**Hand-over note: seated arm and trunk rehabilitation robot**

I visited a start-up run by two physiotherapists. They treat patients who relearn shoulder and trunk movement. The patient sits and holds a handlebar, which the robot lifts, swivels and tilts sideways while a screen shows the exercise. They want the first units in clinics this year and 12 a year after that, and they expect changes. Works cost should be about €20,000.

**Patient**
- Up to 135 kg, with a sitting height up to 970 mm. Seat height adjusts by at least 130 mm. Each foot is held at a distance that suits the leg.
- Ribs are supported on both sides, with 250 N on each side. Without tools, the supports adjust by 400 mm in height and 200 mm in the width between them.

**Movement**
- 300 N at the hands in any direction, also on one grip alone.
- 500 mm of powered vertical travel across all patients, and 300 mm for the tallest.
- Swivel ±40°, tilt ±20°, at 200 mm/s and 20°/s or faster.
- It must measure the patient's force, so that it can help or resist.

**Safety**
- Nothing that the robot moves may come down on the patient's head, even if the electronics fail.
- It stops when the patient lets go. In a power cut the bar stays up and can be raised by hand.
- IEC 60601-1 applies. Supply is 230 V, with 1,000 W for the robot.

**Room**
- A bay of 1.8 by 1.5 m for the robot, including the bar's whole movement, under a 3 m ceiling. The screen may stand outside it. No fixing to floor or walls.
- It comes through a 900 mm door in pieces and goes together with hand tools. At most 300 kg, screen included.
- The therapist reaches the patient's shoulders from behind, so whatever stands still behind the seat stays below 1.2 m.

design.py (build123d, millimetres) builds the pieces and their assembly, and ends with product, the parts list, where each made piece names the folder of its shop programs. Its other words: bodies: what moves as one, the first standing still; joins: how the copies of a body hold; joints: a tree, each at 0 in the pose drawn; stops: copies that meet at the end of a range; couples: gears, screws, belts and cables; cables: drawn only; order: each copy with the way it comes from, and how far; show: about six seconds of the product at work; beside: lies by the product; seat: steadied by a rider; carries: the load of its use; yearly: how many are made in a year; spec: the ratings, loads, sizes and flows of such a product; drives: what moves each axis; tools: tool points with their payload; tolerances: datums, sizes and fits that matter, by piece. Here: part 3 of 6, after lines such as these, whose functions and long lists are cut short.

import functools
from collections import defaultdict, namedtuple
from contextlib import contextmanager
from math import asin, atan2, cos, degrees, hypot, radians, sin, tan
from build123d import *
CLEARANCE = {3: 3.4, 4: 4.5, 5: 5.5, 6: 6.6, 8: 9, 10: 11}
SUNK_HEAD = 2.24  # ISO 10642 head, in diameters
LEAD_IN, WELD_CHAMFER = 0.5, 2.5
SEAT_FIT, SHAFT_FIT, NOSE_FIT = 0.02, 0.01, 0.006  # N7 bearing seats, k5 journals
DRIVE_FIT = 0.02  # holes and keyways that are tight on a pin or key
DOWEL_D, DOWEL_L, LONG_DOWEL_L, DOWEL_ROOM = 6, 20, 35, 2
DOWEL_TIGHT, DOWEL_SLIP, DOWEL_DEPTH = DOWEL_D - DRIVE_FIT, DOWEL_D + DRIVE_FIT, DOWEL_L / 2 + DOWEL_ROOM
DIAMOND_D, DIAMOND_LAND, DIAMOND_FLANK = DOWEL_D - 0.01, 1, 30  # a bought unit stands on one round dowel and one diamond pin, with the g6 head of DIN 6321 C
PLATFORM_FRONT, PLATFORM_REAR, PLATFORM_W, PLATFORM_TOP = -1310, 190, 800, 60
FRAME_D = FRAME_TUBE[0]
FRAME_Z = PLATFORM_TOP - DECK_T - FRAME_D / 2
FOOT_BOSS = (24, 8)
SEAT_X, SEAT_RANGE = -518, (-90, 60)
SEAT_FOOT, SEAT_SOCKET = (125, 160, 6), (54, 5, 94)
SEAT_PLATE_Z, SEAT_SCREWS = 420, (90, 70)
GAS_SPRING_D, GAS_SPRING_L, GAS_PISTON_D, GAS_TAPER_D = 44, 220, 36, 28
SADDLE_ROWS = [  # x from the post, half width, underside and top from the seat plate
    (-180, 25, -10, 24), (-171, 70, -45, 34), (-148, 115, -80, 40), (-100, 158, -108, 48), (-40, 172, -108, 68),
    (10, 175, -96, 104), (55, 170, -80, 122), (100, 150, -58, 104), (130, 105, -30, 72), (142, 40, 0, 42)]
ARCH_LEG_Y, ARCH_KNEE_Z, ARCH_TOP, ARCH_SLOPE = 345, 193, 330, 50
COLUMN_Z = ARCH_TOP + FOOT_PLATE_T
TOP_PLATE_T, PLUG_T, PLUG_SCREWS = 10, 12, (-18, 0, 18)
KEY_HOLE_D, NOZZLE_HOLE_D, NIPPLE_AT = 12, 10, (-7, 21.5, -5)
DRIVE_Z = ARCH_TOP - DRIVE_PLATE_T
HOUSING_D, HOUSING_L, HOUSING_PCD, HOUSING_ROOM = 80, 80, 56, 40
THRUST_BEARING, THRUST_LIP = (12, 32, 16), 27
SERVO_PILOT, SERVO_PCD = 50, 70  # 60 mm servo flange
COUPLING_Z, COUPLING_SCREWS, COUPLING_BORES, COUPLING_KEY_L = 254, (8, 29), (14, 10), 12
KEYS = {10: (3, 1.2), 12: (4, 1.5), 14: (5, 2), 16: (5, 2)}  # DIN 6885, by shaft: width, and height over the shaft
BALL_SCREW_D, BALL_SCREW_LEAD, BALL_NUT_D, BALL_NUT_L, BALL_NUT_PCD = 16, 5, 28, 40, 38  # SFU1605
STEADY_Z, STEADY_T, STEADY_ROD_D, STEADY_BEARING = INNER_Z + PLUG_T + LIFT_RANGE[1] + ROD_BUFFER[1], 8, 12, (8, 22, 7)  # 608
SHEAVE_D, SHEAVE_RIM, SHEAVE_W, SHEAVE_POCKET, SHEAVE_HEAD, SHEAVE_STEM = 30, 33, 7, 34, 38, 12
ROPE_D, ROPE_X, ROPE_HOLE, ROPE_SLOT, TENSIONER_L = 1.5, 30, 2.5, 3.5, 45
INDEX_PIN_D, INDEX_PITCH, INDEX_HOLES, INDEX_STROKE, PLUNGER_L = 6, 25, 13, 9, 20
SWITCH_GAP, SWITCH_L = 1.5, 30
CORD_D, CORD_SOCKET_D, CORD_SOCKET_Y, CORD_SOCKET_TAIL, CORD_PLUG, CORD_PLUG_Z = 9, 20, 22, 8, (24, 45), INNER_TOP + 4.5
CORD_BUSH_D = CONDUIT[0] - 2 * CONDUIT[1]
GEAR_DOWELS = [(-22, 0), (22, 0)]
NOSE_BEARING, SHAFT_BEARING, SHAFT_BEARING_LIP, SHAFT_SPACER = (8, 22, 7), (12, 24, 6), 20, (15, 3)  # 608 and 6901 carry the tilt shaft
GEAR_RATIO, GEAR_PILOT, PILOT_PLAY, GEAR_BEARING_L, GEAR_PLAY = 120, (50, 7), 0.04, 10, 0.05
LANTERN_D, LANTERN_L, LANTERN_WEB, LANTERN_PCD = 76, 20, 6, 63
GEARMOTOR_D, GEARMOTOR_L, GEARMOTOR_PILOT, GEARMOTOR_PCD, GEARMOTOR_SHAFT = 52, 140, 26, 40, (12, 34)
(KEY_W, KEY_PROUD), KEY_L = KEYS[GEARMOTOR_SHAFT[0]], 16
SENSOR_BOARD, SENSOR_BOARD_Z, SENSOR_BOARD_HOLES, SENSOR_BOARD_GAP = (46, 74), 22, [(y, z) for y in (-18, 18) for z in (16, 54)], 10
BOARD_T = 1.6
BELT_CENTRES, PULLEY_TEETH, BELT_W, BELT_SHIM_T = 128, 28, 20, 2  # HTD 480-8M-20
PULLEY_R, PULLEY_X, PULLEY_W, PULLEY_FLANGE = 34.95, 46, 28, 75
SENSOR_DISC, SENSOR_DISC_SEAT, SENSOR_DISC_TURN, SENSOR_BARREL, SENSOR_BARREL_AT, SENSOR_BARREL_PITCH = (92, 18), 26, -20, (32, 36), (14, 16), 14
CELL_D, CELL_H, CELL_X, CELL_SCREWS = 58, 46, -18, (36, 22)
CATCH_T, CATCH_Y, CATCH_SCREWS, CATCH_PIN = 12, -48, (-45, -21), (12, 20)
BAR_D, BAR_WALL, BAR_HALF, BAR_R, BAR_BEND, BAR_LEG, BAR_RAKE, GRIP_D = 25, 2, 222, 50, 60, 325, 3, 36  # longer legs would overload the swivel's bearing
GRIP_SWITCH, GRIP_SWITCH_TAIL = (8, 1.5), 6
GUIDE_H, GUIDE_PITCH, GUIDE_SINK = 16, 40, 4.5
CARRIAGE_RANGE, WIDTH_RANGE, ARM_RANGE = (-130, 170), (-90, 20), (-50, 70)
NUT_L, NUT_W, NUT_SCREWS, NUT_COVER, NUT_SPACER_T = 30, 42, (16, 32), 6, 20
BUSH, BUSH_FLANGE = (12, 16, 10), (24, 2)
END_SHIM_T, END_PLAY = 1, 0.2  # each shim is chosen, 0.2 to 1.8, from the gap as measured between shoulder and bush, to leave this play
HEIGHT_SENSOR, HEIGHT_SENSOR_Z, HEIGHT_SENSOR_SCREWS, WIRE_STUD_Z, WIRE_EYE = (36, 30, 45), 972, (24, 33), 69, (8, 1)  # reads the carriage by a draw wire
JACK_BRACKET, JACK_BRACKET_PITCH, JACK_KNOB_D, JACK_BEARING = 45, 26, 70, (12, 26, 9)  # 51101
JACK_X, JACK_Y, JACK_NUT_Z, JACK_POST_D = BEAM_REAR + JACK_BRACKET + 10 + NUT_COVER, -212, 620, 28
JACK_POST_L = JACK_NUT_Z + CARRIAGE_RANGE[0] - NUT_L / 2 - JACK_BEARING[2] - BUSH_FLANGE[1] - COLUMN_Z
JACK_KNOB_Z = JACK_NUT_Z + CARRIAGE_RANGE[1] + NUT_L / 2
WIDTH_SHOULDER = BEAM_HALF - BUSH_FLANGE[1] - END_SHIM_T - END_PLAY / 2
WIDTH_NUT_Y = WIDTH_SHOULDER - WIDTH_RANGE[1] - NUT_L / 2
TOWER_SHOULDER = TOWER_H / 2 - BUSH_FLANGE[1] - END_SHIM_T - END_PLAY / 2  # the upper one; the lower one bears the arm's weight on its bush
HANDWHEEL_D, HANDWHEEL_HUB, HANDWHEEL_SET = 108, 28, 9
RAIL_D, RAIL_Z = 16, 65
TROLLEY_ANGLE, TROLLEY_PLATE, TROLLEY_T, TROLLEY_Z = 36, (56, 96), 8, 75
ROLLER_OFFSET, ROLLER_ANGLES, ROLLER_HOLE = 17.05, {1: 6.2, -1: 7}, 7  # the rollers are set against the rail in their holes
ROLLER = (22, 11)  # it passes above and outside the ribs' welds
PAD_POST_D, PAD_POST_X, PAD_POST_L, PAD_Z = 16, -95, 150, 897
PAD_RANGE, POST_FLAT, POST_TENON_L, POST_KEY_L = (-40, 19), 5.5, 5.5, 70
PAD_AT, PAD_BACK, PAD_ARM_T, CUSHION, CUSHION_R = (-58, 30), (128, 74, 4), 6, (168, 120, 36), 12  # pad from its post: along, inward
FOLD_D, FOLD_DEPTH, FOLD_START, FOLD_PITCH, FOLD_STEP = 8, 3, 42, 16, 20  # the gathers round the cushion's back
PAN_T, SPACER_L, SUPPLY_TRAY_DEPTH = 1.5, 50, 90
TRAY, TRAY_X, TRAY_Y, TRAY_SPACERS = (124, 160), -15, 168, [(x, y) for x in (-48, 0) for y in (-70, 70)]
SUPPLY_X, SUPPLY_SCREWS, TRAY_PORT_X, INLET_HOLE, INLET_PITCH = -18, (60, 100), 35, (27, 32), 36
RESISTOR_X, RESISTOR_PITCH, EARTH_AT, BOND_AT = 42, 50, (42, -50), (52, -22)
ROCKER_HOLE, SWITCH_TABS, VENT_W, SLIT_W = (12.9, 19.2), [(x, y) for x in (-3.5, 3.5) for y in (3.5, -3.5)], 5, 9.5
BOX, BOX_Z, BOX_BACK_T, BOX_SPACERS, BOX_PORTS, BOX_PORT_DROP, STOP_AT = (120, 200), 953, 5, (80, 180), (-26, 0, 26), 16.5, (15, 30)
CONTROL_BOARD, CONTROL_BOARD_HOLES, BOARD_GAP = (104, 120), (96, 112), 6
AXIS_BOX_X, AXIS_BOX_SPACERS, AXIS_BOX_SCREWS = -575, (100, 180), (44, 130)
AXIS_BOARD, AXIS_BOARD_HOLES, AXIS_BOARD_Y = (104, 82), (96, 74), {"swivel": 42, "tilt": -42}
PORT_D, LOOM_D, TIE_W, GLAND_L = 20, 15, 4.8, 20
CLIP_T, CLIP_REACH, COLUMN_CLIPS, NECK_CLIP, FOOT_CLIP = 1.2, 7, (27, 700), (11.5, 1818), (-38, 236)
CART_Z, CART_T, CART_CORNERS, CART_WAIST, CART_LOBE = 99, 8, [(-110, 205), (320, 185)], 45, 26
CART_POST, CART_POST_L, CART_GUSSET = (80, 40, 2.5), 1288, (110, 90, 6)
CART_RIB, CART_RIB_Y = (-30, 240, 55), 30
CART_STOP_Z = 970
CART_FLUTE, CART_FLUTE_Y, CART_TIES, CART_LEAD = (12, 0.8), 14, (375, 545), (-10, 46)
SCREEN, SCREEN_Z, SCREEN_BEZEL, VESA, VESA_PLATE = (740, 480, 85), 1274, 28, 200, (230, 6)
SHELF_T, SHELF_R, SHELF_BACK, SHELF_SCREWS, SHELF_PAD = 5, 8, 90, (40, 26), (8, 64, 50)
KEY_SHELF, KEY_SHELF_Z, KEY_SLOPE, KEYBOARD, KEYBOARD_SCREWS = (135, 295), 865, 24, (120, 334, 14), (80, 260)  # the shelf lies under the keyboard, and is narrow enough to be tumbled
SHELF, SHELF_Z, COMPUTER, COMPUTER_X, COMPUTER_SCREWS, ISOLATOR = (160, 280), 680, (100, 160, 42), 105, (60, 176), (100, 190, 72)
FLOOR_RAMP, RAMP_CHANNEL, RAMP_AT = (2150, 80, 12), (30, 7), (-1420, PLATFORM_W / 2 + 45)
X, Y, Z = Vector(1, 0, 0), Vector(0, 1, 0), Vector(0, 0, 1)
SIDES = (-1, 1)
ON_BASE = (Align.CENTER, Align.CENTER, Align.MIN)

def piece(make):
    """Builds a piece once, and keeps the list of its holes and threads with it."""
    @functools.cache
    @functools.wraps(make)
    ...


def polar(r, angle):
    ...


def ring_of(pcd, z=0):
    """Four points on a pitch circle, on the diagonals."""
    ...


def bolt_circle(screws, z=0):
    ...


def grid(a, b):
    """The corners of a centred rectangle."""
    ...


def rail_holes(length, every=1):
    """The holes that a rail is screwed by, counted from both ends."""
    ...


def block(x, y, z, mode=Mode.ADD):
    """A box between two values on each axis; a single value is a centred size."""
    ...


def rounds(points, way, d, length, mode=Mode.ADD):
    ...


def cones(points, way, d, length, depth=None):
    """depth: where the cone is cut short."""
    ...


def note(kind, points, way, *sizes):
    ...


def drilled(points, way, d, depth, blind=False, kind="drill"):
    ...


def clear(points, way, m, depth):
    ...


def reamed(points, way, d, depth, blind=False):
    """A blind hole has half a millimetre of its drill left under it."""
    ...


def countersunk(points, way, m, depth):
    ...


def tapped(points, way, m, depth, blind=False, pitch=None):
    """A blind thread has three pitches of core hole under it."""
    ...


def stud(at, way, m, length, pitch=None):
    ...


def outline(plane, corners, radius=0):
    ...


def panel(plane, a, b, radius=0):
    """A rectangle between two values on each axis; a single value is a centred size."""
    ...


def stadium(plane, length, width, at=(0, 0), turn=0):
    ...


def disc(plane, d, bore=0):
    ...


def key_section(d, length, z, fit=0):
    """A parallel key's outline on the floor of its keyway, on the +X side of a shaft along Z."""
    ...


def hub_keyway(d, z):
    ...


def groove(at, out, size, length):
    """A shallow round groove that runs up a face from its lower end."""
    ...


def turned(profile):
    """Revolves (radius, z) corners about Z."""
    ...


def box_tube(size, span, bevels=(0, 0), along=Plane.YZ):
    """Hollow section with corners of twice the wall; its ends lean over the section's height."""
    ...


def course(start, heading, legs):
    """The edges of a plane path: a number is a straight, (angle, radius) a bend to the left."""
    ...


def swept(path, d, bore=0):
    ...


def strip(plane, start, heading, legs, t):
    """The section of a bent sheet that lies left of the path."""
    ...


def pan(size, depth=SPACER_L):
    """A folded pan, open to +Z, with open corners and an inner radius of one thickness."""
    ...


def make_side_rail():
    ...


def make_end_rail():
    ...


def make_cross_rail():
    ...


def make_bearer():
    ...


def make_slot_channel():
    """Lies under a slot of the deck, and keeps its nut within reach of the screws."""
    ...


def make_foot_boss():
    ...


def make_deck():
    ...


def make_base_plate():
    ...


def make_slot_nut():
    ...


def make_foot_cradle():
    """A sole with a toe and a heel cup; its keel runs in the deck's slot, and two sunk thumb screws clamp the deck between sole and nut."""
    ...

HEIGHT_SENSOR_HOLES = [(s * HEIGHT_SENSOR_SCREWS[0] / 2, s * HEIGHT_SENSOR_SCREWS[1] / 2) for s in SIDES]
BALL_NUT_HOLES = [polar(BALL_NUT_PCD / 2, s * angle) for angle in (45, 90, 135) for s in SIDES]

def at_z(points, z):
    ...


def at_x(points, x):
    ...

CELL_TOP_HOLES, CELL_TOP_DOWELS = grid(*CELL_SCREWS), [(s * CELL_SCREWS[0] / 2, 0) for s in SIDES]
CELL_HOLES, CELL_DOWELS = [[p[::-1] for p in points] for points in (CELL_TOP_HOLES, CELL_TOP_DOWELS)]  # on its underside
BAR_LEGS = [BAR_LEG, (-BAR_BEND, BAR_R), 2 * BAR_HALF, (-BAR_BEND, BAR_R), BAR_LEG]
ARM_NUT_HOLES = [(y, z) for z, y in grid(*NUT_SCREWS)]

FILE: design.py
@piece
def make_pad_arm():
    x, y = PAD_AT
    with BuildPart() as part:
        extrude(outline(Plane.XY, [(x - 25, -y), (x + 58, -y), (15, -8), (15, 15), (-15, 15), (x - 25, 6 - y)]), PAD_ARM_T / 2, both=True)
        with BuildSketch() as mortise:
            Circle(PAD_POST_D / 2 + 0.1)
            Rectangle(2 * PAD_POST_D, 2 * POST_FLAT + 0.2, rotation=90 - TROLLEY_ANGLE, mode=Mode.INTERSECT)
        extrude(mortise.sketch, PAD_ARM_T, both=True, mode=Mode.SUBTRACT)
    return part.part


@piece
def make_pad_back():
    a, b, t = PAD_BACK
    with BuildPart() as part:
        extrude(stadium(Plane.XY, a, b), t)
    return part.part


FOLDS = [(s * (CUSHION[0] - CUSHION[1]) / 2, 90 - 90 * s + FOLD_STEP * k) for s in SIDES for k in range(-4, 5)]
FOLDS += [(FOLD_PITCH * k, 90 * s) for s in SIDES for k in (-1, 0, 1)]


@piece
def make_pad_cushion():
    a, b, t = CUSHION
    with BuildPart() as flute:
        with BuildSketch():
            with Locations((FOLD_START + b / 4, 0)):
                SlotCenterToCenter(b / 2, FOLD_D)
            split(bisect_by=Plane.XZ)
        revolve(axis=Axis.X)
    with BuildPart() as part:
        extrude(stadium(Plane.XY, a, b), t)
        fillet(part.edges().filter_by(Axis.Z, reverse=True), CUSHION_R)
        with Locations(*[Pos(x, 0, FOLD_DEPTH - FOLD_D / 2) * Rot(0, 0, angle) for x, angle in FOLDS]):
            add(flute.part, mode=Mode.SUBTRACT)
    return part.part


# ================================================================ electrics
PORT_Z, PORT_DROP = PAN_T + SPACER_L / 2, SPACER_L / 2
UNIT_HOLES = [(SUPPLY_X + x, y) for x, y in grid(*SUPPLY_SCREWS)]


def slit_port(at, way, rim):
    """A grommet's hole in a pan's wall; the leads slip out by the slit when the pan comes off."""
    drilled([at], way, PORT_D, PAN_T)
    extrude(panel(Plane(at, x_dir=Z, z_dir=way), (0, rim - at[2]), SLIT_W), PAN_T, mode=Mode.SUBTRACT)


def vented_tray(depth):
    """Air comes in under the unit, which stands on spacers, and leaves by both end walls."""
    a, b = TRAY
    pan(TRAY, depth)
    clear(at_z(TRAY_SPACERS + [EARTH_AT], 0), Z, 4, PAN_T)
    clear(at_z(UNIT_HOLES, 0), Z, 3, PAN_T)
    for y in range(-36, 37, 12):
        extrude(stadium(Plane.XY, 60, VENT_W, (SUPPLY_X, y)), PAN_T, mode=Mode.SUBTRACT)
    for x in range(-50, 1, 10):
        extrude(stadium(Plane.XZ, depth - 20, VENT_W, (x, depth / 2 + 5), 90), b, both=True, mode=Mode.SUBTRACT)
    slit_port((TRAY_PORT_X, -b / 2, PAN_T + depth - PORT_DROP), Y, PAN_T + depth)
    with Locations((TRAY_PORT_X, b / 2, PORT_Z)):
        Box(INLET_HOLE[0], 2 * PAN_T + 1, INLET_HOLE[1], mode=Mode.SUBTRACT)
    clear([(TRAY_PORT_X + s * INLET_PITCH / 2, b / 2, PORT_Z) for s in SIDES], -Y, 3, PAN_T)


@piece
def make_tray():
    with BuildPart() as part:
        vented_tray(SPACER_L)
        clear([(RESISTOR_X, s * RESISTOR_PITCH / 2, 0) for s in SIDES], Z, 3, PAN_T)
    return part.part


@piece
def make_supply_tray():
    with BuildPart() as part:
        vented_tray(SUPPLY_TRAY_DEPTH)
        extrude(panel(Plane.XY.shift_origin((RESISTOR_X, 0)), *ROCKER_HOLE), PAN_T, mode=Mode.SUBTRACT)
    return part.part


CONTROL_BOARD_POINTS = grid(*CONTROL_BOARD_HOLES)
AXIS_BOARD_POINTS = [(x, centre + y) for centre in AXIS_BOARD_Y.values() for x, y in grid(*AXIS_BOARD_HOLES)]


@piece
def make_box_back():
    with BuildPart() as part:
        extrude(panel(Plane.XY, *BOX, 2), BOX_BACK_T)
        clear(at_z(grid(*BOX_SPACERS), BOX_BACK_T), -Z, 4, BOX_BACK_T)
        tapped(at_z(CONTROL_BOARD_POINTS, BOX_BACK_T), -Z, 3, BOX_BACK_T)
    return part.part


@piece
def make_box_cover():
    a, b = BOX
    with BuildPart() as part:
        pan(BOX)
        clear(at_z(grid(*BOX_SPACERS), 0), Z, 4, PAN_T)
        for x in BOX_PORTS:
            slit_port((x, -b / 2, BOX_PORT_DROP), Y, PAN_T + SPACER_L)
        for y in range(-84, 25, 9):
            extrude(stadium(Plane.YZ, 22, VENT_W, (y, SPACER_L - 15), 90), a, both=True, mode=Mode.SUBTRACT)
        drilled([(-STOP_AT[0], b / 2, PAN_T + SPACER_L - STOP_AT[1])], -Y, 16.2, PAN_T)
    return part.part


@piece
def make_axis_box_back():
    """Lies on the boom, and carries the boards of the two head motors."""
    t = BOX_BACK_T
    with BuildPart() as part:
        extrude(panel(Plane.XY, *BOX, 2), t)
        countersunk(at_z(grid(*AXIS_BOX_SCREWS), t), -Z, 4, t)
        tapped(at_z(grid(*AXIS_BOX_SPACERS), t), -Z, 4, t)
        tapped(at_z(AXIS_BOARD_POINTS, t), -Z, 3, t)
    return part.part


@piece
def make_axis_box_cover():
    a, b = BOX
    with BuildPart() as part:
        pan(BOX)
        clear(at_z(grid(*AXIS_BOX_SPACERS), 0), Z, 4, PAN_T)
        drilled([(-a / 2, y, BOX_PORT_DROP) for y in AXIS_BOARD_Y.values()], X, PORT_D + 0.3, PAN_T)
        for x in range(-40, 41, 10):
            extrude(stadium(Plane.XZ, 30, VENT_W, (x, SPACER_L / 2), 90), b, both=True, mode=Mode.SUBTRACT)
    return part.part


def bare_board(size, holes, centre=(0, 0)):
    with BuildPart() as part:
        extrude(panel(Plane.XY.shift_origin(centre), *size, 2), BOARD_T)
        drilled(at_z(holes, BOARD_T), -Z, 3.2, BOARD_T)
    return part.part


@piece
def make_control_board():
    return bare_board(CONTROL_BOARD, CONTROL_BOARD_POINTS)


@piece
def make_axis_board():
    return bare_board(AXIS_BOARD, grid(*AXIS_BOARD_HOLES))


@piece
def make_sensor_board():
    return bare_board(SENSOR_BOARD, SENSOR_BOARD_HOLES, (0, SENSOR_BOARD_Z))


# ================================================================ screen trolley: X is the way the screen faces
CASTORS = [(x, s * y) for x, y in CART_CORNERS for s in SIDES]
CART_FACE = CART_POST[1] / 2
SHELF_FACE, SHELF_PAD_Z = CART_FACE + SHELF_PAD[0], SHELF_BACK / 2 + 8
SHELF_HOLES = [(y, SHELF_PAD_Z + z) for y, z in grid(*SHELF_SCREWS)]


@piece
def make_cart_base():
    (rear, rear_y), (front, front_y) = CART_CORNERS
    centre = Vector((rear + front) / 2, 0)
    corners = [Vector(rear, -rear_y), Vector(front, -front_y), Vector(front, front_y), Vector(rear, rear_y)]
    outward = [(c - centre).normalized() * CART_LOBE for c in corners]
    with BuildPart() as part:
        with BuildSketch():
            with BuildLine():
                for k, (c, out) in enumerate(zip(corners, outward)):
                    d, onward = corners[(k + 1) % 4], outward[(k + 1) % 4]
                    leave, arrive = c + out.rotate(Axis.Z, 80), d + onward.rotate(Axis.Z, -80)
                    ThreePointArc(c + out.rotate(Axis.Z, -80), c + out, leave)
                    ThreePointArc(leave, (leave + arrive) / 2 + (arrive - leave).normalized().rotate(Axis.Z, 90) * CART_WAIST, arrive)
            make_face()
        extrude(amount=CART_T)
        tapped(at_z(CASTORS, CART_T), -Z, 8, CART_T)
        reamed([(0, 0, CART_T)], -Z, CORD_BUSH_D, CART_T)
    return part.part


@piece
def make_cart_post():
    w, h, wall = CART_POST
    with BuildPart() as part:
        box_tube((h, w, wall), (0, CART_POST_L), along=Plane.XY)
        for s in SIDES:
            groove((h / 2, s * CART_FLUTE_Y, 0), X, CART_FLUTE, CART_POST_L)
        tapped([(0, w / 2, CART_STOP_Z - CART_Z - CART_T)], -Y, 16, wall, pitch=1)
    return part.part


@piece
def make_shelf_pad():
    t, a, b = SHELF_PAD
    with BuildPart() as part:
        extrude(panel(Plane.YZ, a, b, 4), t)
        tapped(at_x(grid(*SHELF_SCREWS), t), -X, 5, t)
    return part.part


@piece
def make_cart_gusset():
    a, h, t = CART_GUSSET
    with BuildPart() as part:
        extrude(outline(Plane.XZ, [(0, 0), (a, 0), (a, 15), (15, h), (0, h)]), t / 2, both=True)
    return part.part


@piece
def make_cart_rib():
    rear, front, depth = CART_RIB
    with BuildPart() as part:
        extrude(outline(Plane.XZ, [(rear, 0), (rear, -depth), (-rear, -depth), (front, -8), (front, 0)]), CART_GUSSET[2] / 2, both=True)
    return part.part


@piece
def make_screen_plate():
    side, t = VESA_PLATE
    with BuildPart() as part:
        extrude(panel(Plane.YZ, side, side, 12), t)
        clear(at_x(grid(VESA, VESA), 0), X, 6, t)  # VESA 200
    return part.part


def shelf_top(slope):
    """The shelf's upper face, with its origin where the bend ends."""
    end = course((SHELF_T, SHELF_T + SHELF_R), -90, [(90 - slope, SHELF_R)]) @ 1
    return Pos(end.X, 0, end.Y) * Rot(0, slope, 0)


def shelf(size, slope, holes):
    """Thick enough for a hand that leans on its front edge with 300 N."""
    top = Plane(shelf_top(slope))
    legs = [SHELF_BACK - SHELF_T - SHELF_R, (90 - slope, SHELF_T + SHELF_R), size[0]]
    with BuildPart() as part:
        extrude(strip(Plane.XZ, (0, SHELF_BACK), -90, legs, SHELF_T), CART_POST[0] / 2, both=True)
        extrude(panel(top, (4 * SHELF_T, size[0]), size[1], 8), -SHELF_T)
        clear(at_x(SHELF_HOLES, 0), X, 5, SHELF_T)
        drilled([top.from_local_coords((x, y, 0)) for x, y in holes], -top.z_dir, 5, SHELF_T)
    return part.part


KEYBOARD_X = KEY_SHELF[0] - KEYBOARD[0] / 2
KEYBOARD_HOLES = [(KEYBOARD_X + x, y) for x, y in grid(*KEYBOARD_SCREWS)]

COMPUTER_HOLES = [(COMPUTER_X + x, y) for x, y in grid(*COMPUTER_SCREWS)]


@piece
def make_keyboard_shelf():
    return shelf(KEY_SHELF, KEY_SLOPE, KEYBOARD_HOLES)


@piece
def make_computer_shelf():
    return shelf(SHELF, 0, COMPUTER_HOLES)


# ================================================================ standard parts
CAP_HEAD = {3: 5.5, 4: 7, 5: 8.5, 6: 10, 8: 13, 10: 16}
BUTTON_HEAD = {3: 5.7, 4: 7.6, 5: 9.5, 6: 10.5, 8: 14}
NUTS = {"ISO4032 M4": (4, 7, 3.2), "ISO4032 M8": (8, 13, 6.8), "ISO4035 M8x1": (8, 13, 4)}
LOCKNUTS = {6: (10, 5.2, 7), 8: (13, 6.8, 9.2), 10: (16, 8.4, 11.4)}  # ISO 7040: across flats, hexagon, overall
SHAFT_NUTS = {12: (21, 7.6)}  # GUK, pitch 1
ORIGIN = [(0, 0, 0)]


def hexagon(z, across, mode=Mode.ADD, height=0):
    with BuildSketch(Plane.XY.offset(z)) as sketch:
        RegularPolygon(across / 2, 6, major_radius=False)
    extrude(sketch.sketch, height, mode=mode)


@piece
def make_screw(standard, m, length):
    r = m / 2
    shank = [(0, -length), (r - 0.1 * m, -length), (r, 0.1 * m - length)]
    with BuildPart() as part:
        if standard == "ISO4762":
            head = CAP_HEAD[m] / 2
            turned([*shank, (r, 0), (head, 0), (head, 0.9 * m), (0.9 * head, m), (0, m)])
            hexagon(m, 0.8 * m, Mode.SUBTRACT, -0.55 * m)
        elif standard == "ISO7380":
            head = BUTTON_HEAD[m] / 2
            turned([*shank, (r, 0), (head, 0), (head, 0.08 * m), (0.8 * head, 0.33 * m), (0.45 * head, 0.55 * m), (0, 0.55 * m)])
            hexagon(0.55 * m, 0.6 * m, Mode.SUBTRACT, -0.35 * m)
        elif standard == "ISO10642":
            turned([*shank, (r, r - SUNK_HEAD * r), (SUNK_HEAD * r, 0), (0, 0)])
            hexagon(0, 0.6 * m, Mode.SUBTRACT, -0.4 * m)
        elif standard == "ISO4017":
            turned([*shank, (r, 0), (0, 0)])
            hexagon(0, CAP_HEAD[m], height=0.64 * m)
        else:
            turned([*shank, (r, 0), (0, 0)])
            hexagon(0, 0.5 * m, Mode.SUBTRACT, -0.39 * length)
    return part.part


@piece
def make_nut(name):
    m, across, height = NUTS[name]
    with BuildPart() as part:
        hexagon(0, across, height=height)
        rounds(ORIGIN, Z, m, height, Mode.SUBTRACT)
    return part.part


@piece
def make_locknut(m):
    across, height, overall = LOCKNUTS[m]
    with BuildPart() as part:
        hexagon(0, across, height=height)
        rounds(ORIGIN, Z, 0.94 * across, overall)
        rounds(ORIGIN, Z, m, overall, Mode.SUBTRACT)
    return part.part


@piece
def make_shaft_nut(m):
    d, height = SHAFT_NUTS[m]
    with BuildPart() as part:
        rounds(ORIGIN, Z, d, height)
        with PolarLocations(d / 2, 4):
            Box(3, 4, height, align=ON_BASE, mode=Mode.SUBTRACT)
        tapped(ORIGIN, Z, m, height, pitch=1)
    return part.part


@piece
def make_ring(bore, d, height):
    """Washers, shims and bearing rings."""
    with BuildPart() as part:
        extrude(disc(Plane.XY, d, bore), height)
    return part.part


def race(size):
    """Where the inner ring ends."""
    return size[0] + 0.32 * (size[1] - size[0])


@piece
def make_pin(d, length):
    with BuildPart() as part:
        rounds(ORIGIN, Z, d, length)
        chamfer(part.edges().filter_by(GeomType.CIRCLE), 0.2)
    return part.part


@piece
def make_diamond_pin(length, head):
    """The two lands of its head bear along Y and carry torque; along X, toward the round dowel, the head has 0.09 of room each way."""
    r, land, slope = DIAMOND_D / 2, DIAMOND_LAND / 2, tan(radians(DIAMOND_FLANK))
    waist = land + r * cos(asin(land / r)) * slope
    with BuildPart() as part:
        turned([(0, 0), (DOWEL_D / 2 - LEAD_IN, 0), (DOWEL_D / 2, LEAD_IN), (DOWEL_D / 2, length - head - LEAD_IN), (r - LEAD_IN, length - head),
                (r, length - head + LEAD_IN), (r, length - LEAD_IN), (r - LEAD_IN, length), (0, length)])
        with BuildSketch(Plane.XY.offset(length)):
            Circle(DOWEL_D)
            Polygon((waist, 0), (0, waist / slope), (-waist, 0), (0, -waist / slope), align=None, mode=Mode.SUBTRACT)
        extrude(amount=-head, mode=Mode.SUBTRACT)
    return part.part


@piece
def make_key(d, length):
    """As it lies in a shaft along Z."""
    with BuildPart() as part:
        extrude(key_section(d, length, 0), KEYS[d][0])
    return part.part


@piece
def make_catch_pin():
    """ISO 7379 shoulder screw; the shoulder bears on z = 0."""
    d, length = CATCH_PIN
    with BuildPart() as part:
        shaft([(d, 0, length), (18, length, length + 9)])
        hexagon(length + 9, 6, Mode.SUBTRACT, -5)
        stud((0, 0, 0), -Z, 10, 16)
    return part.part


@piece
def make_spacer(m, length, thread):
    with BuildPart() as part:
        hexagon(0, CAP_HEAD[m], height=length)
        stud((0, 0, 0), -Z, m, thread)
        tapped([(0, 0, length)], -Z, m, min(length - 0.5, 9))
    return part.part


@piece
def make_bush():
    (bore, d, length), (flange, t) = BUSH, BUSH_FLANGE
    r = d / 2 + 0.02  # s7
    with BuildPart() as part:
        turned([(bore / 2, -length), (r - 0.4, -length), (r, 0.4 - length), (r, 0), (flange / 2, 0), (flange / 2, t), (bore / 2, t)])
    return part.part


@piece
def make_collar(bore, d, width):
    with BuildPart() as part:
        extrude(disc(Plane.XY, d, bore), width)
        tapped([(d / 2, 0, width / 2)], -X, 6, (d - bore) / 2 + 1)
    return part.part


@piece
def make_grommet(t):
    r = PORT_D / 2
    with BuildPart() as part:
        turned([(r - 2, -2), (r - 0.5, -2), (r + 0.8, 0), (r, 0), (r, t), (r + 2, t), (r + 2, t + 2), (r - 2, t + 2)])
    return part.part


@piece
def make_gland():
    """Its rubber insert, which the cap squeezes round the leads, is left out"""
    with BuildPart() as part:
        turned([(0, 0), (12.5, 0), (12.5, 5), (10, 5), (10, 7), (12.5, 7), (12.5, GLAND_L - 4), (9, GLAND_L), (0, GLAND_L)])
        stud((0, 0, 0), -Z, PORT_D, 8, pitch=1.5)
        rounds([(0, 0, -8)], Z, LOOM_D, GLAND_L + 8, Mode.SUBTRACT)
    return part.part


@piece
def make_cable_clip(d):
    """Its screw stands on the origin; the cable runs along Y."""
    x, z = d / 2 + CLIP_REACH, d / 2 + CLIP_T
    with BuildPart() as part:
        block((-5, x), 10, (0, 2))
        rounds([(x, -5, z + 0.1)], Y, 2 * z, 10)
        rounds([(x, -5, z + 0.1)], Y, d, 10, Mode.SUBTRACT)
        rounds(ORIGIN, Z, CLEARANCE[4], 2, Mode.SUBTRACT)
    return part.part


@piece
def make_cable_tie(d):
    """Drawn tight round a bundle, behind a grommet that its head can't pass."""
    with BuildPart() as part:
        extrude(disc(Plane.XY, d + 2.4, d), TIE_W)
        block((d / 2 + 0.5, d / 2 + 5), 6, (0, TIE_W))
    return part.part


@piece
def make_post_tie():
    """Drawn tight round the trolley's post and the lead beside it."""
    (w, h, wall), (x, y) = CART_POST, CART_LEAD
    with BuildPart() as part:
        for out, mode in ((1.2, Mode.ADD), (0, Mode.SUBTRACT)):
            a, b = h / 2 + out, w / 2 + out
            extrude(outline(Plane.XY, [(-a, -b), (a, -b), (a, b), (x, y + 6 + out), (-a, b + 4)], 2 * wall + out), TIE_W, mode=mode)
        block((-12, -6), (-w / 2 - 5, -w / 2 - 0.5), (0, TIE_W))
        block((-9.6, -8.4), (-w / 2 - 18, -w / 2 - 5), (0, TIE_W))  # its tail
    return part.part


@piece
def make_hole_plug():
    r = KEY_HOLE_D / 2 + 0.04
    with BuildPart() as part:
        turned([(0, -5), (r - LEAD_IN, -5), (r, -4), (r, 0), (r + 1.5, 0), (r + 1, 0.8), (0, 0.8)])
    return part.part


@piece
def make_index_plunger():
    """Its hexagon bears on z = 0; the spring is left out"""
    with BuildPart() as part:
        hexagon(0, 14, height=6)
        stud((0, 0, 0), -Z, 12, PLUNGER_L, pitch=1.5)
        rounds([(0, 0, -PLUNGER_L)], Z, INDEX_PIN_D + 0.06, PLUNGER_L + 6, Mode.SUBTRACT)
        rounds([(0, 0, -12)], Z, INDEX_PIN_D + 2.1, INDEX_STROKE + 2, Mode.SUBTRACT)
    return part.part


@piece
def make_index_pin():
    with BuildPart() as part:
        shaft([(INDEX_PIN_D, -PLUNGER_L - INDEX_STROKE, -12), (INDEX_PIN_D + 2, -12, -10), (INDEX_PIN_D, -10, 6.1), (14, 6.1, 16), (25, 16, 24)])
        fillet(part.edges().group_by(Axis.Z)[-1], 3)
    return part.part


@piece
def make_grease_nipple():
    with BuildPart() as part:
        hexagon(0, 7, height=3)
        cones([(0, 0, 3)], -Z, 5, 2)
        stud((0, 0, 0), -Z, 6, 4)
    return part.part


@piece
def make_rope_tensioner():
    with BuildPart() as part:
        hexagon(0, 6, height=6)
        shaft([(6, 6, TENSIONER_L - 13), (3.5, TENSIONER_L - 13, TENSIONER_L)])
        stud((0, 0, 0), -Z, 4, 8)
    return part.part


@piece
def make_levelling_foot():
    h = FRAME_Z - FRAME_D / 2 - FOOT_BOSS[1]
    with BuildPart() as part:
        turned([(0, 0), (22, 0), (22, 3), (9, h), (0, h)])
        stud((0, 0, h), Z, 8, 30)
    return part.part


@piece
def make_buffer(d, length, m, thread):
    with BuildPart() as part:
        rounds(ORIGIN, Z, d, length)
        stud((0, 0, 0), -Z, m, thread)
    return part.part


def star(d, z, height):
    with BuildSketch(Plane.XY.offset(z)) as sketch:
        Circle(d / 2)
        with PolarLocations(0.62 * d, 6):
            Circle(0.2 * d, mode=Mode.SUBTRACT)
        fillet(sketch.vertices(), 0.06 * d)
    extrude(sketch.sketch, height)


@piece
def make_knob(d, m, thread):
    with BuildPart() as part:
        turned([(0, 0), (m, 0), (m, 0.3 * d), (0.36 * d, 0.5 * d), (0, 0.5 * d)])
        star(d, 0.5 * d, 0.35 * d)
        stud((0, 0, 0), -Z, m, thread)
    return part.part


@piece
def make_jack_knob():
    with BuildPart() as part:
        rounds(ORIGIN, Z, HANDWHEEL_HUB, 16)
        star(JACK_KNOB_D, 16, 12)
        rounds(ORIGIN, Z, BUSH[0], 22, Mode.SUBTRACT)
        tapped([(HANDWHEEL_HUB / 2, 0, HANDWHEEL_SET)], -X, 6, HANDWHEEL_HUB / 2 - 5)
    return part.part


@piece
def make_handwheel():
    rim, level, hub = HANDWHEEL_D / 2 - 6.5, 31, HANDWHEEL_HUB / 2
    with BuildPart() as part:
        turned([(0, 0), (hub, 0), (hub, 16), (hub + 4, 24), (hub + 4, level + 3), (0, level + 3)])
        extrude(disc(Plane.XY.offset(level - 5), HANDWHEEL_D, 2 * rim - 13), 10)
        fillet(part.edges().filter_by(GeomType.CIRCLE).filter_by(lambda e: e.radius > 2 * hub), 4)
        with Locations((0, 0, level - 1)):
            for turn in (0, 90):
                Box(2 * rim, 10, 6, rotation=(0, 0, turn))
        rounds([(-rim, 0, level)], Z, 8, 12)
        rounds([(-rim, 0, level + 9)], Z, 17, 50)
        fillet(part.edges().group_by(Axis.Z)[-1], 4)
        rounds(ORIGIN, Z, BUSH[0], level - 4, Mode.SUBTRACT)
        tapped([(hub, 0, HANDWHEEL_SET)], -X, 6, hub - 5)
    return part.part


# ================================================================ guides and screws
@piece
def make_guide_rail(guide, length):
    """Along X, on z = 0."""
    w, h = guide.rail
    holes = [(x, y, h) for x in rail_holes(length) for y in guide.rows]
    with BuildPart() as part:
        block(length, w, (0, h))
        for s in SIDES:
            block(length, (s * (w / 2 - 1.2), s * w / 2), (h - 4, h - 1.5), Mode.SUBTRACT)
        rounds(holes, -Z, guide.m + 0.5, h, Mode.SUBTRACT)
        rounds(holes, -Z, 2 * guide.m, GUIDE_SINK, Mode.SUBTRACT)
    return part.part


@piece
def make_guide_block(guide):
    (a, b), (w, h), play = guide.block, guide.rail, 0.03
    with BuildPart() as part:
        block(a, b, (4, GUIDE_H))
        block(a, w + 2 * play, (0, h + play), Mode.SUBTRACT)
        for s in SIDES:
            block(a, (s * (w / 2 - 1.2 + play), s * (w / 2 + 0.1)), (h - 4 + play, h - 1.5 - play))
        tapped(at_z(grid(*guide.holes), GUIDE_H), -Z, guide.m, 5)
    return part.part


@piece
def make_lead_nut(d):
    """Along Z, with its bolting face toward -X."""
    half = d / 2 + NUT_COVER
    with BuildPart() as part:
        block(2 * half, NUT_W, NUT_L)
        rounds([(0, 0, -NUT_L)], Z, d + 0.1, 2 * NUT_L, Mode.SUBTRACT)
        tapped(at_x(ARM_NUT_HOLES, -half), X, 5, 13)
    return part.part


def shaft(steps):
    """Diameters along Z: (d, from, to)."""
    turned([(0, steps[0][1]), *[(d / 2, z) for d, a, b in steps for z in (a, b)], (0, steps[-1][2])])


JOURNAL = BUSH[0] - 0.04


@piece
def make_jack_screw():
    foot = COLUMN_Z + JACK_POST_L + BUSH_FLANGE[1] + JACK_BEARING[2] - JACK_NUT_Z
    with BuildPart() as part:
        shaft([(JOURNAL, ARCH_TOP - 15 - JACK_NUT_Z, foot), (20, foot, JACK_KNOB_Z - JACK_NUT_Z), (JOURNAL, JACK_KNOB_Z - JACK_NUT_Z, JACK_KNOB_Z - JACK_NUT_Z + 20)])
    return part.part


@piece
def make_width_screw():
    end, sleeve = WIDTH_SHOULDER, WIDTH_NUT_Y + WIDTH_RANGE[0] - NUT_L / 2
    with BuildPart() as part:
        shaft([(JOURNAL, -end - 13, -end), (16, -end, -sleeve), (22, -sleeve, sleeve), (16, sleeve, end), (JOURNAL, end, end + 39)])
    return part.part


@piece
def make_tower_screw():
    end = TOWER_SHOULDER + END_SHIM_T
    with BuildPart() as part:
        shaft([(JOURNAL, -end - 13, -end), (16, -end, TOWER_SHOULDER), (JOURNAL, TOWER_SHOULDER, end + 40)])
    return part.part


@piece
def make_ball_screw():
    """z = 0 is the shoulder on the thrust bearing."""
    top, seat = STEADY_Z - DRIVE_Z, THRUST_BEARING[2]
    with BuildPart() as part:
        shaft([(COUPLING_BORES[1], -45, -26), (12, -26, -seat), (12 + SHAFT_FIT, -seat, 0), (BALL_SCREW_D, 0, top - 2), (11, top - 2, top + 1), (STEADY_BEARING[0] + SHAFT_FIT / 2, top + 1, top + STEADY_T + 2)])
        note("stud", [(0, 0, -seat)], -Z, 12, 10, False, 1)
        extrude(key_section(COUPLING_BORES[1], COUPLING_KEY_L, COUPLING_Z + COUPLING_SCREWS[1] - DRIVE_Z, DRIVE_FIT), 3, mode=Mode.SUBTRACT)
    return part.part


@piece
def make_ball_nut():
    with BuildPart() as part:
        turned([(BALL_SCREW_D / 2 + 0.05, -10), (24, -10), (24, 0), (BALL_NUT_D / 2, 0), (BALL_NUT_D / 2, BALL_NUT_L), (BALL_SCREW_D / 2 + 0.05, BALL_NUT_L)])
        for s in SIDES:
            block((s * 20, s * 25), 48, (-10, 0), Mode.SUBTRACT)
        rounds(at_z(BALL_NUT_HOLES, 0), -Z, 5.5, 10, Mode.SUBTRACT)
        rounds([NIPPLE_AT], Y, 9, 5, Mode.SUBTRACT)
        tapped([NIPPLE_AT], -Y, 6, 5)  # grease port
    return part.part


@piece
def make_coupling():
    """Each hub is keyed; its set screw stands on the key."""
    low, high = (d / 2 for d in COUPLING_BORES)
    with BuildPart() as part:
        turned([(low, 0), (15, 0), (15, 37), (high, 37), (high, 20), (low, 20)])
        for z, bore, span in zip(COUPLING_SCREWS, COUPLING_BORES, ((0, 20), (20, 37))):
            hub_keyway(bore, span)
            tapped([(15, 0, z)], -X, 5, 15 - bore / 2)
    return part.part


@piece
def make_sheave():
    """The inner ring of its bearing stands proud of both faces."""
    w, rim, root = SHEAVE_W / 2, SHEAVE_RIM / 2, (SHEAVE_D - ROPE_D) / 2
    half = [(2.55, w), (4, w), (4, w - 0.5), (rim, w - 0.5), (rim, 2), (root, 0.7)]
    with BuildPart() as part:
        turned(half + [(r, -z) for r, z in half[::-1]])
    return part.part


@piece
def make_roller():
    """Its stud points up, from z = 0; the groove lies on the rail."""
    z, r, half = RAIL_Z - TROLLEY_Z, ROLLER[0] / 2, ROLLER[1] / 2
    with BuildPart() as part:
        turned([(0, 0), (6, 0), (6, z + half), (r, z + half), (r, z - half), (0, z - half)])
        with Locations((0, 0, z)):
            Torus(ROLLER_OFFSET + 0.48, RAIL_D / 2 + 0.5, mode=Mode.SUBTRACT)
        stud((0, 0, 0), Z, 6, TROLLEY_T + 8)
    return part.part


# ================================================================ drives: the flange is z = 0, the shaft points up
@piece
def make_lift_servo():
    with BuildPart() as part:
        extrude(panel(Plane.XY, 60, 60, 4), -8)
        extrude(outline(Plane.XY.offset(-8), [polar(31, a + 90 * k) for k in range(4) for a in (-18, 18)]), -112)
        rounds([(0, 0, -120)], -Z, 56, 28)
        rounds(ORIGIN, Z, SERVO_PILOT - 0.04, 3)
        block(26, (28, 42), (-118, -96))  # plugs
        rounds(ring_of(SERVO_PCD), -Z, 5.5, 8, Mode.SUBTRACT)
        rounds([(0, 0, 3)], -Z, 14.06, 93, Mode.SUBTRACT)
        rounds([(0, 0, -20)], -Z, 28.2, 60, Mode.SUBTRACT)
        rounds([(0, 0, -90)], -Z, 10.06, 58, Mode.SUBTRACT)
    return part.part


@piece
def make_lift_rotor():
    """With the power off, a ratchet in its tail winds the lift up against the brake, which goes on holding it."""
    with BuildPart() as part:
        shaft([(10, -148, -89), (14, -89, -79.9), (28, -79.9, -20.1), (14, -20.1, 30)])
        hexagon(-148, 5, Mode.SUBTRACT, 8)
        extrude(key_section(COUPLING_BORES[0], COUPLING_KEY_L, COUPLING_Z + COUPLING_SCREWS[0] - DRIVE_Z + HOUSING_L), KEYS[COUPLING_BORES[0]][0])
    return part.part


@piece
def make_gearmotor():
    r = GEARMOTOR_D / 2
    with BuildPart() as part:
        turned([(0, -GEARMOTOR_L), (r - 4, -GEARMOTOR_L), (r - 4, -114), (r - 2, -114), (r - 2, -78), (r, -78), (r, 0),
                (GEARMOTOR_PILOT / 2 - 0.02, 0), (GEARMOTOR_PILOT / 2 - 0.02, 3), (6.03, 3), (6.03, -10), (12, -10), (12, -24), (0, -24)])
        block(16, (r - 6, r + 4), (-136, -118))  # plug
        tapped(ring_of(GEARMOTOR_PCD), -Z, 5, 12)
    return part.part


@piece
def make_gearmotor_shaft():
    d, length = GEARMOTOR_SHAFT
    with BuildPart() as part:
        shaft([(23.9, -23.95, -10.05), (d, -10.05, length)])
        extrude(key_section(d, KEY_L, length - 2 - KEY_L / 2), KEY_W)
    return part.part


def output_steps(gear):
    return [(gear.flange, 0, gear.proud + 3), (gear.flange + 4, gear.proud + 3, gear.proud + GEAR_BEARING_L)]


def input_steps(gear):
    z, end = gear.proud + GEAR_BEARING_L + GEAR_PLAY, gear.proud + gear.length + GEAR_PILOT[1] - SHAFT_SPACER[1]
    return [(gear.flange - 26, z, z + 8), (32, z + 8, end - 6), (24, end - 6, end)]


@piece
def make_reducer_case(gear):
    top, play = gear.proud + gear.length, 0.03
    with BuildPart() as part:
        shaft([(gear.d, gear.proud, top), (GEAR_PILOT[0], top, top + GEAR_PILOT[1])])
        for d, low, high in output_steps(gear) + input_steps(gear):
            rounds([(0, 0, low - play)], Z, d + 2 * play, high - low + 2 * play, Mode.SUBTRACT)
        rounds(ORIGIN, Z, SHAFT_BEARING_LIP, top + GEAR_PILOT[1], Mode.SUBTRACT)
        rounds(bolt_circle(gear.screws), Z, CLEARANCE[gear.screws[2]], top, Mode.SUBTRACT)
        tapped(ring_of(LANTERN_PCD, top), -Z, 5, 12)
    return part.part


@piece
def make_reducer_output(gear):
    with BuildPart() as part:
        shaft(output_steps(gear))
        tapped(bolt_circle(gear.output_screws), Z, gear.output_screws[2], 12)
        rounds(at_z(GEAR_DOWELS, 0), Z, DOWEL_SLIP, 14, Mode.SUBTRACT)
        if gear.bore:
            rounds(ORIGIN, Z, gear.bore, gear.proud + GEAR_BEARING_L, Mode.SUBTRACT)
    return part.part


@piece
def make_wave_generator(gear):
    steps = input_steps(gear)
    with BuildPart() as part:
        shaft(steps)
        rounds(ORIGIN, Z, GEARMOTOR_SHAFT[0], steps[-1][2], Mode.SUBTRACT)
        hub_keyway(GEARMOTOR_SHAFT[0], (0, steps[-1][2]))
    return part.part


@piece
def make_pulley():
    """The keyway lies toward +X."""
    lip, bore = (PULLEY_W - BELT_W) / 2 - 1, GEARMOTOR_SHAFT[0]
    with BuildPart() as part:
        with BuildSketch():
            Circle(PULLEY_R)
            with PolarLocations(PULLEY_R - 0.9, PULLEY_TEETH):
                Circle(2.6, mode=Mode.SUBTRACT)
        extrude(amount=PULLEY_W)
        rounds([(0, 0, 0), (0, 0, PULLEY_W - lip)], Z, PULLEY_FLANGE, lip)
        rounds(ORIGIN, Z, bore, PULLEY_W, Mode.SUBTRACT)
        hub_keyway(bore, (0, PULLEY_W))
        rounds([(0, -PULLEY_R, PULLEY_W / 2)], Y, 5.4, PULLEY_R - 16, Mode.SUBTRACT)
        tapped([(0, -16, PULLEY_W / 2)], Y, 5, 11)
    return part.part


@piece
def make_belt():
    d = 2 * PULLEY_R  # without its teeth
    with BuildPart() as part:
        extrude(stadium(Plane.YZ, BELT_CENTRES + d + 4, d + 4, turn=90), BELT_W / 2, both=True)
        extrude(stadium(Plane.YZ, BELT_CENTRES + d, d, turn=90), BELT_W, both=True, mode=Mode.SUBTRACT)
    return part.part


# ================================================================ sensors and electrics
@piece
def make_force_sensor():
    with BuildPart() as part:
        shaft([(CELL_D - 2, -CELL_H, 8 - CELL_H), (CELL_D, 8 - CELL_H, 0)])
        for z, way, holes, dowels in ((0, -Z, CELL_TOP_HOLES, CELL_TOP_DOWELS), (-CELL_H, Z, CELL_HOLES, CELL_DOWELS)):
            tapped(at_z(holes, z), way, 6, 14)
            rounds(at_z(dowels, z), way, DOWEL_SLIP, DOWEL_DEPTH, Mode.SUBTRACT)
        rounds([(0, 0, -CELL_H / 2)], Y, 10, CELL_D / 2 + 8)  # plug
    return part.part


@piece
def make_posture_sensor():
    """Its window, toward +Y, looks down on the patient's head and shoulders."""
    d, length = SENSOR_BARREL
    with BuildPart() as part:
        rounds(ORIGIN, Z, d, length)
        chamfer(part.edges().group_by(Axis.Z)[-1], 2)
        block(14, (d / 2 - 3, d / 2), (length - 16, length - 4), Mode.SUBTRACT)
        tapped([(0, s * SENSOR_BARREL_PITCH / 2, 0) for s in SIDES], Z, 4, 10)
    return part.part


@piece
def make_pointer():
    with BuildPart() as part:
        extrude(panel(Plane.XY, 22, 22, 3), 22)
        rounds([(0, 0, 22)], -Z, 8, 2, Mode.SUBTRACT)
        tapped(ORIGIN, Z, 4, 8)
    return part.part


@piece
def make_tongue_buffer():
    """A rubber nose on the end of the hub plate's tongue."""
    with BuildPart() as part:
        extrude(stadium(Plane.XY, 40, 22, (0, -5), 90), 14)
        fillet(part.edges().group_by(Axis.Z)[-1], 6)
        tapped(ORIGIN, Z, 4, 8)
    return part.part


@piece
def make_limit_switch():
    """Senses at z = 0."""
    with BuildPart() as part:
        stud((0, 0, 0), -Z, 8, SWITCH_L, pitch=1)
    return part.part


@piece
def make_height_sensor():
    """Lies on z = 0; its wire leaves toward -Y."""
    a, t, b = HEIGHT_SENSOR
    with BuildPart() as part:
        extrude(panel(Plane.XY, a, b, 4), t)
        rounds([(0, -b / 2, t / 2)], -Y, 8, 5)
        rounds(at_z(HEIGHT_SENSOR_HOLES, 0), Z, CLEARANCE[4], t, Mode.SUBTRACT)
    return part.part


@piece
def make_cord_bush(d):
    """Grips a cord, and keeps it off the bore's edge."""
    r, bore = CORD_BUSH_D / 2 + 0.04, d / 2
    with BuildPart() as part:
        turned([(bore, -12), (r - LEAD_IN, -12), (r, -11), (r, 0), (r + 2, 0), (r + 2, 3), (bore + 1, 3), (bore, 2)])
    return part.part


@piece
def make_cord_socket():
    """Its flange bears on z = 0."""
    with BuildPart() as part:
        shaft([(16, -CORD_SOCKET_TAIL, -3), (CORD_SOCKET_D + 6, -3, 0)])
        stud((0, 0, 0), Z, CORD_SOCKET_D, TOP_PLATE_T + 12, pitch=1)
    return part.part


@piece
def make_ring_nut(d, pitch, t):
    with BuildPart() as part:
        rounds(ORIGIN, Z, d + 5, t)
        tapped(ORIGIN, Z, d, t, pitch=pitch)
    return part.part


@piece
def make_cord_plug():
    d, length = CORD_PLUG
    with BuildPart() as part:
        shaft([(d, 0, 14), (d - 3, 14, length)])
        tapped(ORIGIN, Z, CORD_SOCKET_D, 10, pitch=1)
    return part.part


def unit(size, holes, m, depth):
    with BuildPart() as part:
        extrude(panel(Plane.XY, size[0], size[1], 3), size[2])
        tapped(at_z(holes, 0), Z, m, depth)
    return part.part


@piece
def make_supply():
    return unit((76, 127, 80), grid(*SUPPLY_SCREWS), 3, 6)


@piece
def make_servo_drive():
    return unit((72, 116, 28), grid(*SUPPLY_SCREWS), 3, 6)


@piece
def make_brake_resistor():
    return unit((24, 64, 16), [(0, s * RESISTOR_PITCH / 2) for s in SIDES], 3, 6)


@piece
def make_isolator():
    a, b, h = ISOLATOR
    with BuildPart() as part:
        extrude(panel(Plane.XY, a, b, 8), h)
        extrude(panel(Plane.XY.offset(h), a + 12, b + 12, 8), -2)  # lip
        rounds([(a / 2, b / 2 - 22, 0.4 * h), (a / 2, b / 2 - 50, 0.75 * h)], X, 14, 3)  # lamp and fuse cap
        tapped(at_z(grid(*COMPUTER_SCREWS), 0), Z, 4, 10)
    return part.part


def panel_socket(mouth):
    """Screwed to the inside of a tray's wall, which is z = 0."""
    with BuildPart() as part:
        extrude(panel(Plane.XY, INLET_PITCH + 8, INLET_HOLE[1] + 4, 3), -5)
        block(INLET_HOLE[0] - 0.6, INLET_HOLE[1] - 0.6, (-26, PAN_T + 1))
        block(*mouth, (-12, PAN_T + 1), Mode.SUBTRACT)
        tapped([(s * INLET_PITCH / 2, 0, 0) for s in SIDES], -Z, 3, 5)
    return part.part


@piece
def make_mains_inlet():
    return panel_socket((17, 24))


@piece
def make_mains_switch():
    """The rocker points to -Z; the sheet lies on z = 0."""
    a, b = ROCKER_HOLE[0] - 0.2, ROCKER_HOLE[1] - 0.2
    with BuildPart() as part:
        block(15, 21, (-2, 0))
        block(10, 16.6, (-5, -2))
        block(a, b, (0, 11))
        extrude(outline(Plane.YZ, [(-b / 2 - 0.6, PAN_T), (b / 2 + 0.6, PAN_T), (b / 2, 7), (-b / 2, 7)]), 3, both=True)
        with Locations(*at_z(SWITCH_TABS, 11)):
            Box(4.8, 0.8, 6, align=ON_BASE)
    return part.part


@piece
def make_bus_socket():
    return panel_socket((12, 11))


@piece
def make_stop_button():
    with BuildPart() as part:
        turned([(0, 0), (10, 0), (10, 12), (6, 12), (6, 18), (15, 20), (15, 26), (10, 30), (0, 31)])
        stud((0, 0, 0), -Z, 16, 10, pitch=1)
        rounds([(0, 0, -10)], -Z, 14, 14)
    return part.part


@piece
def make_stop_nut():
    with BuildPart() as part:
        hexagon(0, 19, height=4)
        tapped(ORIGIN, Z, 16, 4, pitch=1)
    return part.part


# ================================================================ saddle, grips and screen
@piece
def make_gas_spring():
    with BuildPart() as part:
        rounds(ORIGIN, Z, GAS_SPRING_D, GAS_SPRING_L)
        rounds([(0, 0, 10)], Z, GAS_PISTON_D + 4.1, 10 + SEAT_RANGE[1] - SEAT_RANGE[0], Mode.SUBTRACT)
        rounds([(0, 0, 10)], Z, GAS_PISTON_D + 0.1, GAS_SPRING_L, Mode.SUBTRACT)
    return part.part


GAS_SPRING_Z = PLATFORM_TOP + SEAT_FOOT[2]


@piece
def make_gas_piston():
    low, top = 10 - SEAT_RANGE[0], SEAT_PLATE_Z - 8 - GAS_SPRING_Z
    with BuildPart() as part:
        shaft([(GAS_PISTON_D + 4, low, low + 10), (GAS_PISTON_D, low + 10, top - 36), (GAS_TAPER_D, top - 36, top)])
    return part.part


@piece
def make_seat_plate():
    """With the gas spring's release lever."""
    lever = Plane(origin=(0, 0, -20), x_dir=(0.92, -0.39, 0), z_dir=(-0.39, -0.92, 0)) * course((18, 0), -50, [110, (35, 40), 110])
    with BuildPart() as part:
        extrude(panel(Plane.XY, SEAT_SCREWS[0] + 20, SEAT_SCREWS[1] + 20, 8), -4)
        rounds(ORIGIN, -Z, 46, 42)
        swept(lever, 9)
        rounds([lever @ 1], -(lever % 1), 16, 72)
        rounds([(0, 0, -8)], -Z, GAS_TAPER_D - 0.06, 34, Mode.SUBTRACT)
        rounds(at_z(grid(*SEAT_SCREWS), 0), -Z, 6.6, 4, Mode.SUBTRACT)
    return part.part


@piece
def make_saddle():
    """Upholstered saddle; its flanks hang down on both sides of the seat plate."""
    shape = [(0, 1), (0.42, 0.88), (0.8, 0.58), (1, 0.24), (0.86, 0.03), (0.45, 0), (0, 0)]
    with BuildPart() as part:
        for x, half, low, top in SADDLE_ROWS:
            with BuildSketch(Plane.YZ.offset(x)):
                with BuildLine():
                    Spline([(u * half, low + v * (top - low)) for u, v in shape + [(-u, v) for u, v in shape[-2:0:-1]]], periodic=True)
                make_face()
        loft()
        extrude(panel(Plane.XY, (-75, 105), 136, 30), -130, mode=Mode.SUBTRACT)
        tapped(at_z(grid(*SEAT_SCREWS), 0), Z, 6, 14)
    return part.part


@piece
def make_grip():
    """Foam sleeve, pushed on over the handlebar's bend; drawn on the +Y end."""
    path = Plane.YZ * course((BAR_HALF, 0), 0, BAR_LEGS[3:])
    with BuildPart() as part:
        swept(path, GRIP_D, BAR_D + 0.05)
        rounds([path @ 1], path % 1, GRIP_D, 6)
    return part.part


@piece
def make_grip_switch():
    """A ribbon on the bar's upper side, under the foam; it is closed while a hand holds the grip. Drawn on the +Y end."""
    w, t = GRIP_SWITCH
    path = Plane.YZ * course((BAR_HALF - GRIP_SWITCH_TAIL, 0), 0, [GRIP_SWITCH_TAIL, BAR_LEGS[3], BAR_LEG - 10])
    with BuildPart() as part:
        with BuildSketch(Plane(path @ 0, x_dir=Z, z_dir=path % 0)) as section:
            Circle(BAR_D / 2 + t)
            Circle(BAR_D / 2, mode=Mode.SUBTRACT)
            Rectangle(BAR_D, w, align=(Align.MIN, Align.CENTER), mode=Mode.INTERSECT)
        sweep(section.sketch, path)
    return part.part


@piece
def make_castor():
    """Its stem stands on z = 0."""
    drop = 36 - CART_Z
    with BuildPart() as part:
        rounds(ORIGIN, -Z, 46, 16)
        for s in SIDES:
            extrude(outline(Plane.XZ.offset(s * 15), [(-15, -8), (15, -8), (-12, drop - 9), (-34, drop - 9)]), 1.5, both=True)
        rounds([(-22, -16, drop)], Y, 8, 32)
        extrude(outline(Plane.XZ, [(-15, -10), (-50, -14), (-72, -26), (-70, -30), (-48, -19), (-15, -15)]), 11, both=True)  # brake pedal
        stud((0, 0, 0), Z, 8, CART_T + 2)
    return part.part


@piece
def make_castor_wheel():
    with BuildPart() as part:
        extrude(disc(Plane.XZ, 72), 12, both=True)
        fillet(part.edges().filter_by(GeomType.CIRCLE), 6)
        rounds([(0, -12, 0)], Y, 8, 24, Mode.SUBTRACT)
    return part.part


@piece
def make_post_plug():
    w, h, wall = CART_POST
    with BuildPart() as part:
        extrude(panel(Plane.XY, h, w, 2 * wall), 4)
        extrude(panel(Plane.XY, h - 2 * wall + 0.08, w - 2 * wall + 0.08, wall), -14)
        extrude(panel(Plane.XY, h - 4 * wall, w - 4 * wall, wall), -14, mode=Mode.SUBTRACT)
    return part.part


@piece
def make_screen():
    a, b, t = SCREEN
    with BuildPart() as part:
        extrude(panel(Plane.YZ.offset(t), a, b, 12), -30)
        extrude(panel(Plane.YZ, a - 200, b - 120, 30), t - 30)
        block((t - 5, t), a - 2 * SCREEN_BEZEL, b - 2 * SCREEN_BEZEL, Mode.SUBTRACT)
        extrude(panel(Plane.YZ.offset(t - 4), a - 130, (-b / 2 - 9, 12 - b / 2), 6), -14)  # lip
        tapped(at_x(grid(VESA, VESA), 0), X, 6, 14)
    return part.part


@piece
def make_screen_panel():
    a, b, t = SCREEN
    with BuildPart() as part:
        block((t - 5, t - 2), a - 2 * SCREEN_BEZEL - 3, b - 2 * SCREEN_BEZEL - 3)
    return part.part

@piece
def make_keyboard():
    a, b, h = KEYBOARD
    with BuildPart() as part:
        extrude(panel(Plane.XY, a, b, 6), h - 4)
        with BuildSketch(Plane.XY.offset(h - 4)):
            with GridLocations(22, 23, 5, 14):
                Rectangle(18, 19)
        extrude(amount=4)
        tapped(at_z(grid(*KEYBOARD_SCREWS), 0), Z, 4, 8)
    return part.part


@piece
def make_computer():
    a, b, h = COMPUTER
    with BuildPart() as part:
        extrude(panel(Plane.XY, a, b, 8), h)
        extrude(panel(Plane.XY, a - 20, COMPUTER_SCREWS[1] + 16, 3), 2)
        rounds(at_z(grid(*COMPUTER_SCREWS), 0), Z, 4.5, 2, Mode.SUBTRACT)
        rounds([(a / 2, b / 2 - 25, h / 2)], X, 12, 1.5)
    return part.part


@piece
def make_floor_ramp():
    """Lies on the floor; its channel, open below, takes both white leads."""
    (length, w, h), (channel, depth) = FLOOR_RAMP, RAMP_CHANNEL
    with BuildPart() as part:
        extrude(outline(Plane.YZ, [(-w / 2, 0), (w / 2, 0), (w / 2, 2), (14, h), (-14, h), (-w / 2, 2)]), length / 2, both=True)
        block(length, channel, (0, depth), Mode.SUBTRACT)
    return part.part


# ================================================================ the list of pieces
pieces, makers = {}, {}
STEEL, STRONG, SHEET, SHAFT_STEEL, STAINLESS = "mild steel S235", "structural steel S355", "steel DC01", "alloy steel 42CrMo4", "stainless steel 304"
ALU, ALU_SHEET = "aluminium 6061-T6", "aluminium 5052-H32"
WHITE, GREY, BLACK, BRIGHT = "#e9e8e3 paint", "#a9adb0 paint", "#161616 paint", "stainless steel"
SLIDING_WHITE = "#e7e6e1 paint"  # a PTFE coat
BLACK_PLASTIC, BLACK_RUBBER, ZINC, BRONZE = "#141414 plastic", "black rubber", "zinc steel", "bronze"


def made(material, finish, *functions):
    """Each piece is named after its function."""
    for make in functions:
        folder = make.__name__.removeprefix("make_")
        name = folder.replace("_", " ").capitalize()
        pieces[name], makers[name] = {"folder": folder, "material": material, "finish": finish}, make


def bought(name, sold_as, make, *sizes, **more):
    pieces[name], makers[name] = {"bought": sold_as, **more}, functools.partial(make, *sizes)


def bearing(name, sold_as, size, **more):
    bought(f"{name} inner ring", sold_as, make_ring, size[0], race(size), size[2], **more)
    bought(f"{name} outer ring", sold_as, make_ring, race(size) + 0.1, size[1], size[2], **more)


made(STEEL, "#55585a paint", make_side_rail, make_end_rail, make_cross_rail, make_bearer, make_slot_channel, make_foot_boss, make_base_plate)
made(ALU_SHEET, "#7d8596 paint", make_deck)
made(STEEL, "blackened steel", make_slot_nut)
made("PA12", "#d9431a plastic", make_foot_cradle)
